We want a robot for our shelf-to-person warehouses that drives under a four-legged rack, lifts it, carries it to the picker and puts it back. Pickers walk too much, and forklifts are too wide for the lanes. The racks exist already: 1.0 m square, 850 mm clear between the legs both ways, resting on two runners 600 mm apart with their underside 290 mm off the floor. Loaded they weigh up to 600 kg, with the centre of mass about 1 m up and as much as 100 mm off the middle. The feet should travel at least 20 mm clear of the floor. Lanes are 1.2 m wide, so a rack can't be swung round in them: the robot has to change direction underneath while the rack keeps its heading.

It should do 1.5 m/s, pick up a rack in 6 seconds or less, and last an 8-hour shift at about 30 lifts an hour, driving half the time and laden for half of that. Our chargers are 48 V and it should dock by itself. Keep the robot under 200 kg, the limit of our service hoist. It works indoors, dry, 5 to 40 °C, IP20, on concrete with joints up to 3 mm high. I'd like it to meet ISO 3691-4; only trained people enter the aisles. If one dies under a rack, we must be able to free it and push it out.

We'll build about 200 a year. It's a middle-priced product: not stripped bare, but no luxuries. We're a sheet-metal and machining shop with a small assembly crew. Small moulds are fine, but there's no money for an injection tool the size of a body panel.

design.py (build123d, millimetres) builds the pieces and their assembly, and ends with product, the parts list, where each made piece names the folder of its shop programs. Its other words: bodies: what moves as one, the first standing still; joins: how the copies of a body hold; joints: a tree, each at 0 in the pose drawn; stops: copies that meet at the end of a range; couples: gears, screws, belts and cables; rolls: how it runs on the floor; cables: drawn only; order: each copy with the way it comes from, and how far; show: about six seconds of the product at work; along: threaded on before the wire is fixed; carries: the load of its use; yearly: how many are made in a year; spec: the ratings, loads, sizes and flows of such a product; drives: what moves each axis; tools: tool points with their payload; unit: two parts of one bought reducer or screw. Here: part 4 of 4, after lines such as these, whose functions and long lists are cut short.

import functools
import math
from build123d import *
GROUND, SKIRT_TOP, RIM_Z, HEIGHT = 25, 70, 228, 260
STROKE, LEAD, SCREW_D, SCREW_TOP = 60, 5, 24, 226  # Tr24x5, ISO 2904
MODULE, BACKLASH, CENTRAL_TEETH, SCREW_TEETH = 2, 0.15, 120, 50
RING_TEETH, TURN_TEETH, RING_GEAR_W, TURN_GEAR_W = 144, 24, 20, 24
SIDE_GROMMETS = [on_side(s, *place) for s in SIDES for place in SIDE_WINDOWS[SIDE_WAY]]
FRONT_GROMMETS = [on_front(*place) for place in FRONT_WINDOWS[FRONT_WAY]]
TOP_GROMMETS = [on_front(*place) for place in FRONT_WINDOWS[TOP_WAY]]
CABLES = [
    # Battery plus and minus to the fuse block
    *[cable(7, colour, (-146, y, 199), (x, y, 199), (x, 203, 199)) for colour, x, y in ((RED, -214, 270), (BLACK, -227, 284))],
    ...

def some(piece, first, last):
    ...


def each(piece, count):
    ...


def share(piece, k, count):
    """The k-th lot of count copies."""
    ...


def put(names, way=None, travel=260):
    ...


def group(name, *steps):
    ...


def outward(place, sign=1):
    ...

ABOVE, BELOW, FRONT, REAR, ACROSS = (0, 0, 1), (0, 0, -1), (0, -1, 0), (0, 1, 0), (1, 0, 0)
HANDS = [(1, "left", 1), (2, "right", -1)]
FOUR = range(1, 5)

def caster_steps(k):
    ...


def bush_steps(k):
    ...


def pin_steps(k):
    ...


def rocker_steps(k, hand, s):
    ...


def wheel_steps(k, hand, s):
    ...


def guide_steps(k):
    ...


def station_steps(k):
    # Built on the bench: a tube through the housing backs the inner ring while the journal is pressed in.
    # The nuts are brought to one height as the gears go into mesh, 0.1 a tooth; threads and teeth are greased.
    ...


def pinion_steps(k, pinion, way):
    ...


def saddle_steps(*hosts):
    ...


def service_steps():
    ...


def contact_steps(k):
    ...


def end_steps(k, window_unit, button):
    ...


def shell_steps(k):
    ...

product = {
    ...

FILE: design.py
    "couples": [
        # Power runs from each pinion to its axis, and all four screws drive their nuts as the first does
        {"follows": "screw 1", "drive": "lift", "ratio": -360 / LEAD, "between": ["Lead screw-1", "Lead nut-1"], "unit": True},
        {"follows": "central gear", "drive": "screw 1", "ratio": -SCREW_TEETH / CENTRAL_TEETH, "between": ["Central gear-1", "Screw gear-1"]},
        *[{"follows": f"screw {k}", "drive": "central gear", "ratio": -CENTRAL_TEETH / SCREW_TEETH, "between": [f"Screw gear-{k}", "Central gear-1"]} for k in (2, 3, 4)],
        {"follows": "lift pinion", "drive": "central gear", "ratio": -CENTRAL_TEETH / SCREW_TEETH, "between": ["Lift pinion-1", "Central gear-1"]},
        {"follows": "turn pinion", "drive": "turntable", "ratio": -RING_TEETH / TURN_TEETH, "between": ["Turn pinion-1", "Slewing ring gear-1"]},
    ],
    "drives": [
        # 2.39 N m x 20 x 0.92; 1.5 m/s
        *[{"joint": f"{hand} wheel", "by": [f"Drive gearmotor-{k}", f"Drive flange-{k}"], "rated": 44, "peak": 120, "speed": 882, "brake": True} for k, hand, s in HANDS],
        # 1.27 N m x 20 x 0.92, through spur gears and screws of 0.32 efficiency together
        {"joint": "lift", "by": ["Lift gearmotor-1", "Lift motor shaft-1"], "rated": 9000, "peak": 18000, "speed": 12.5, "brake": True},
        # the reducer's 25 N m x 6 x 0.95
        {"joint": "turntable", "by": ["Turn gearmotor-1", "Turn motor shaft-1"], "rated": 140, "peak": 280, "speed": 60, "brake": True},
    ],
    "tools": [{"on": "Grip mat-1", "at": [0, 0, HEIGHT], "payload_kg": 600}],
    "carries": [{"on": ["Grip mat-1"], "newtons": 5900}],
    "rolls": {"along": FRONT, "wheels": [[f"{hand} wheel", f"Tyre-{k}"] for k, hand, s in HANDS] + [[f"caster wheel {k}", f"Caster wheel-{k}"] for k in FOUR]},
    "spec": {"grams": 160000, "volts": 48, "run_hours": 8, "ip": 20},
    # Rails
    #   48 V battery: pack (36 Ah, 72 A, 160 A for 5 s) -> 2 x 10 mm2 -> fuse block. All four motors' peaks and the logic add up to 151 A.
    #     It is charged from the two rear plates through its BMS, at 15 A to 95%, so that it always takes the 17 A of a laden stop; the port is dead until it sees the charger.
    #     The power switch turns its output on and off. Driving half the time, half of that laden, with 30 lifts an hour: logic (67 W, and 13 W of brakes) / 0.9 = 89 W,
    #     wheels (215 + 50) / 4 = 66 W, lift and turntable 16 W. 80% of 1728 Wh / 171 W = 8.1 h.
    #   48 V drives: 80 A main fuse -> contactor -> a 30 A fuse and 2 x 4 mm2 to each of the four servo drives (20 A, 60 A peak).
    #     Before the contactor closes, the precharge unit across it fills the drives' 10 mF through 22 ohm: 2.2 A at most, 1 s.
    #   24 V logic: main fuse -> 5 A fuse -> converter (200 W; 110 W drawn with all four brakes open) -> IO board (3 A fuse) -> controller, switches and lights;
    #     and converter -> safety relay -> the drives' logic and encoders, the brakes, and the coils of contactor and precharge unit.
    # Motors: each has a cable for its phases and 24 V brake, and one for its encoder, both from its own drive.
    #   Left and right wheel (19 A, 52 A peak, 2.5 mm2): drives 3 and 4. Lift and turntable (11 A, 22 A peak, 1.5 mm2): drives 1 and 2.
    # Only the leads of battery, charging plates, contactor and precharge unit are single cores; every other cable holds its own return.
    # Controller: CAN to the drives, the IO board and the inertial sensor; Ethernet with 24 V to lidars, cameras and radio; audio to the loudspeaker.
    # IO board: inputs from the two lift switches and the zero switch; outputs to the four LED boards, each of which passes one on to its lamp.
    # Safety relay: 12 safe inputs (two from each lidar and stop button, both tape switches, reset, mirror contact) and both wheel encoders; 7 safe outputs
    #   (quick stop, STO A, STO B, wheel brakes, lift and turntable brakes, contactor, precharge); 5 signal outputs (four choose the lidars' field from speed and direction, one is its state).
    #   Its cable to each drive carries quick stop, STO A and B, the brake's supply, 24 V for the logic and, from the wheels, the encoder's signals.
    # Protective stop (a lidar's field; SS2): the drives ramp down at 0.7 m/s2 with the tyres rolling, and hold. The relay watches ramp and standstill,
    #   and lets the robot go on by itself 2 s after the field is clear. From 1.5 m/s: 0.15 s x 1.5 + 1.5^2 / (2 x 0.7) = 1.83 m, in a field of 2.7 m, which also covers a stop on the wheel brakes alone.
    # Emergency stop (buttons, tape switches; SS1): the same ramp; at standstill, or at once if the ramp isn't kept, STO and the brakes' supply are cut and the contactor drops.
    #   Its mirror contact must close before the grey button at the front resets the relay. Only a fault or a loss of power closes the brakes on turning wheels;
    #   they slip at 0.7 to 1.0 N m, which slows the laden robot at 0.60 to 0.77 m/s2.
    # Between rack legs and at the dock the field is shortest and the relay allows 0.1 m/s: 0.05 s x 100 + 100^2 / (2 x 700) = 12 mm, within the bumper's overtravel.
    #   Lidars of this size reach PL b only, so the robot works in aisles that are closed to untrained people.
    # Brake release, hold to run: the robot's own 24 V never reaches it. An outside pack in the service socket -> the rear stop button's third NC -> the power switch's NC (robot off)
    #   -> the release button, while it is held -> the front stop button's third NC -> diodes and spare cores of the safety cables -> the two wheel brakes.
    # The harness goes in before the lift plate; it is tied into bundles between the saddles, and has spare length at the shells' plugs
    "cables": CABLES,
    "order": [
        put("Floor plate-1"),
        put(each("Side wall", 2), ABOVE),
        put(["Front bulkhead-1", "Rear bulkhead-1"], ABOVE),
        put(each("Gusset", 2) + each("Outrigger", 2) + each("Seat rib", 2), ABOVE),
        put(each("Top rail", 2), ABOVE),
        put("Cross rail-1", ABOVE),
        put(each("Bumper carrier", 2), ABOVE),
        # The strips are open lengths that are laid round each edge
        *[put(f"{piece} grommet-{k}", outward(place), 20) for piece, places in (("Side", SIDE_GROMMETS), ("Front", FRONT_GROMMETS), ("Top", TOP_GROMMETS)) for k, place in enumerate(places, 1)],
        put(each("Lead grommet", 2), (-1, 0, 0), 20),
        put(each("Seat dowel", 6) + each("Bridge dowel", 2), ABOVE),
        put("Servo drive-2", ABOVE),
        put(some("Wall screw", 15, 16), FRONT, 60),
        put("Servo drive-1", (1, 0, 0)),
        put(some("Wall screw", 1, 2), (1, 0, 0)),
        put("Fuse block-1", (-1, 0, 0)),
        put(some("Wall screw", 5, 6), (-1, 0, 0)),
        put(some("Servo drive", 3, 4), FRONT, 100),
        put(some("Wall screw", 11, 14), FRONT, 100),
        *saddle_steps("Floor plate", "Rear bulkhead", "Outrigger"),
        put(each("Pivot seat", 3), ABOVE),
        put(each("Seat screw", 12), ABOVE),
        put("Centre hub-1", ABOVE),
        *guide_steps(1),
        *guide_steps(2),
        put(some("Flange screw", 17, 28), ABOVE),
        group("central gear", put("Central gear-1"), put(["Centre bearing outer-1", "Centre bearing inner-1"], BELOW)),
        put("@central gear", ABOVE),
        put("Clamp ring-1", ABOVE),
        put(each("Camera standoff", 4), ABOVE),
        *[step for k in FOUR for step in station_steps(k)],
        group("lift drive", put("Motor bridge-1"), put(["Lift gearmotor-1", "Lift motor shaft-1"], ABOVE), put(each("Lift motor screw", 4), BELOW), *pinion_steps(1, "Lift pinion-1", BELOW)),
        put("@lift drive", ABOVE),
        put(each("Floor screw", 4), ABOVE),
        group("camera", put("Camera plate-1"), put("Floor camera-1", BELOW), put("Inertial sensor-1", ABOVE), put(each("Camera screw", 2), ABOVE)),
        put("@camera", ABOVE),
        put(each("Camera plate screw", 4), ABOVE),
        put("Limit bracket-1", ABOVE),
        put(each("Bracket screw", 2), ABOVE),
        put(each("Proximity switch", 2), REAR, 40),
        put(["Switch nut-1", "Switch nut-3"], REAR, 30),
        put(["Switch nut-2", "Switch nut-4"], FRONT, 40),
        *[step for hand in HANDS for step in rocker_steps(*hand)],
        group("caster beam", put("Caster beam-1"), put("Pivot boss-3", FRONT), put(some("Caster pad", 3, 4), BELOW), *bush_steps(3), *caster_steps(3), *caster_steps(4)),
        {"put": ["@caster beam"], "path": [[0, 0, 82], [0, -100, 0], [0, 0, 200]]},
        *pin_steps(3),
        *saddle_steps("Side wall", "Top rail"),
        put("Radio-1", (1, 0, 0), 40),
        put(some("Wall screw", 3, 4), (1, 0, 0)),
        put(["Contactor-1", "Precharge unit-1"], (-1, 0, 0), 40),
        put(some("Wall screw", 7, 10), (-1, 0, 0)),
        *[step for hand in HANDS for step in wheel_steps(*hand)],
        group("lift plate", put("Lift plate-1"), put(["Turn gearmotor-1", "Turn motor shaft-1"], BELOW), put(each("Turn motor screw", 4), ABOVE), *pinion_steps(2, "Turn pinion-1", ABOVE),
              put("Limit flag-1", BELOW), put(each("Flag screw", 2), BELOW), put("Proximity switch-3", ABOVE), put("Switch nut-5", ABOVE), *saddle_steps("Turn gearmotor")),
        put("@lift plate", ABOVE),
        # Each screw draws its rod up off the land, while a key holds the rod from below.
        put(each("Rod screw", 2), ABOVE),
        put(each("Lift plate screw", 16), ABOVE),
        group("slewing ring", put(["Slewing ring inner-1", "Slewing ring gear-1"]), put(each("Ring dowel", 2), BELOW), put(some("Ring dowel", 3, 4), ABOVE)),
        put("@slewing ring", ABOVE),
        put(each("Slewing screw", 8), ABOVE),
        put(each("Hood standoff", 4), ABOVE),
        put("Lift hood-1", ABOVE),
        put(each("Hood screw", 4), ABOVE),
        put("Loudspeaker-1", ABOVE),
        put(each("Speaker screw", 4), ABOVE),
        put(each("Tray standoff", 4), ABOVE),
        put("DIN rail-1", ABOVE),
        put(each("DIN rail screw", 2), ABOVE),
        put("Safety relay-1", ABOVE),
        group("tray", put("Tray-1"), put(each("Clinch nut", 4), BELOW), put(each("Board standoff", 4), BELOW), put(["Controller-1", "Converter-1", "IO board-1"], ABOVE),
              put(each("Unit screw", 4), ABOVE), put(each("Board screw", 4), ABOVE)),
        {"put": ["@tray"], "path": [[0, 0, 21], [0, -260, 0]]},
        put(each("Tray screw", 4), ABOVE),
        *saddle_steps("Tray"),
        *end_steps(1, "Obstacle camera-1", "Reset button"),
        group("service plate", *service_steps()),
        *end_steps(2, "@service plate", "Power switch"),
        *contact_steps(1),
        *contact_steps(2),
        put(each("Post stud", 4), ABOVE),
        put(each("Shell post", 4), ABOVE),
        *[put(name, way, 400) for k, way in ((1, FRONT), (2, REAR)) for name in (*share("Bumper cushion", k, 2), f"Tape switch-{k}", f"Bumper-{k}")],
        # From here on all comes off again straight upward, with the lift down and no power.
        put("Battery-1", ABOVE),
        group("retainer", put("Battery retainer-1"), put("Foam pad-1", BELOW)),
        put("@retainer", ABOVE),
        put(some("Bracket screw", 3, 5), REAR),
        *shell_steps(1),
        *shell_steps(2),
        put(["Front deck cover-1", "Rear deck cover-1"], ABOVE),
        put(each("Cover screw", 8), ABOVE),
        group("top plate", put("Top plate-1"), put("Plate frame-1", BELOW), put(each("Rim screw", 8), BELOW), put("Zero target screw-1", BELOW)),
        put("@top plate", ABOVE),
        put(each("Frame screw", 8), ABOVE),
        put("Grip mat-1", ABOVE),
    ],
    "show": [
        {"light": True, "seconds": 0.3},
        {"move": {"roll": 400}, "seconds": 1.3},
        {"move": {"lift": STROKE}, "seconds": 1.3},
        {"move": {"turntable": 90}, "seconds": 1.2},
        {"move": {"roll": 0, "turntable": 180}, "seconds": 1.4},
        {"move": {"lift": 0}, "seconds": 1.2},
    ],
}
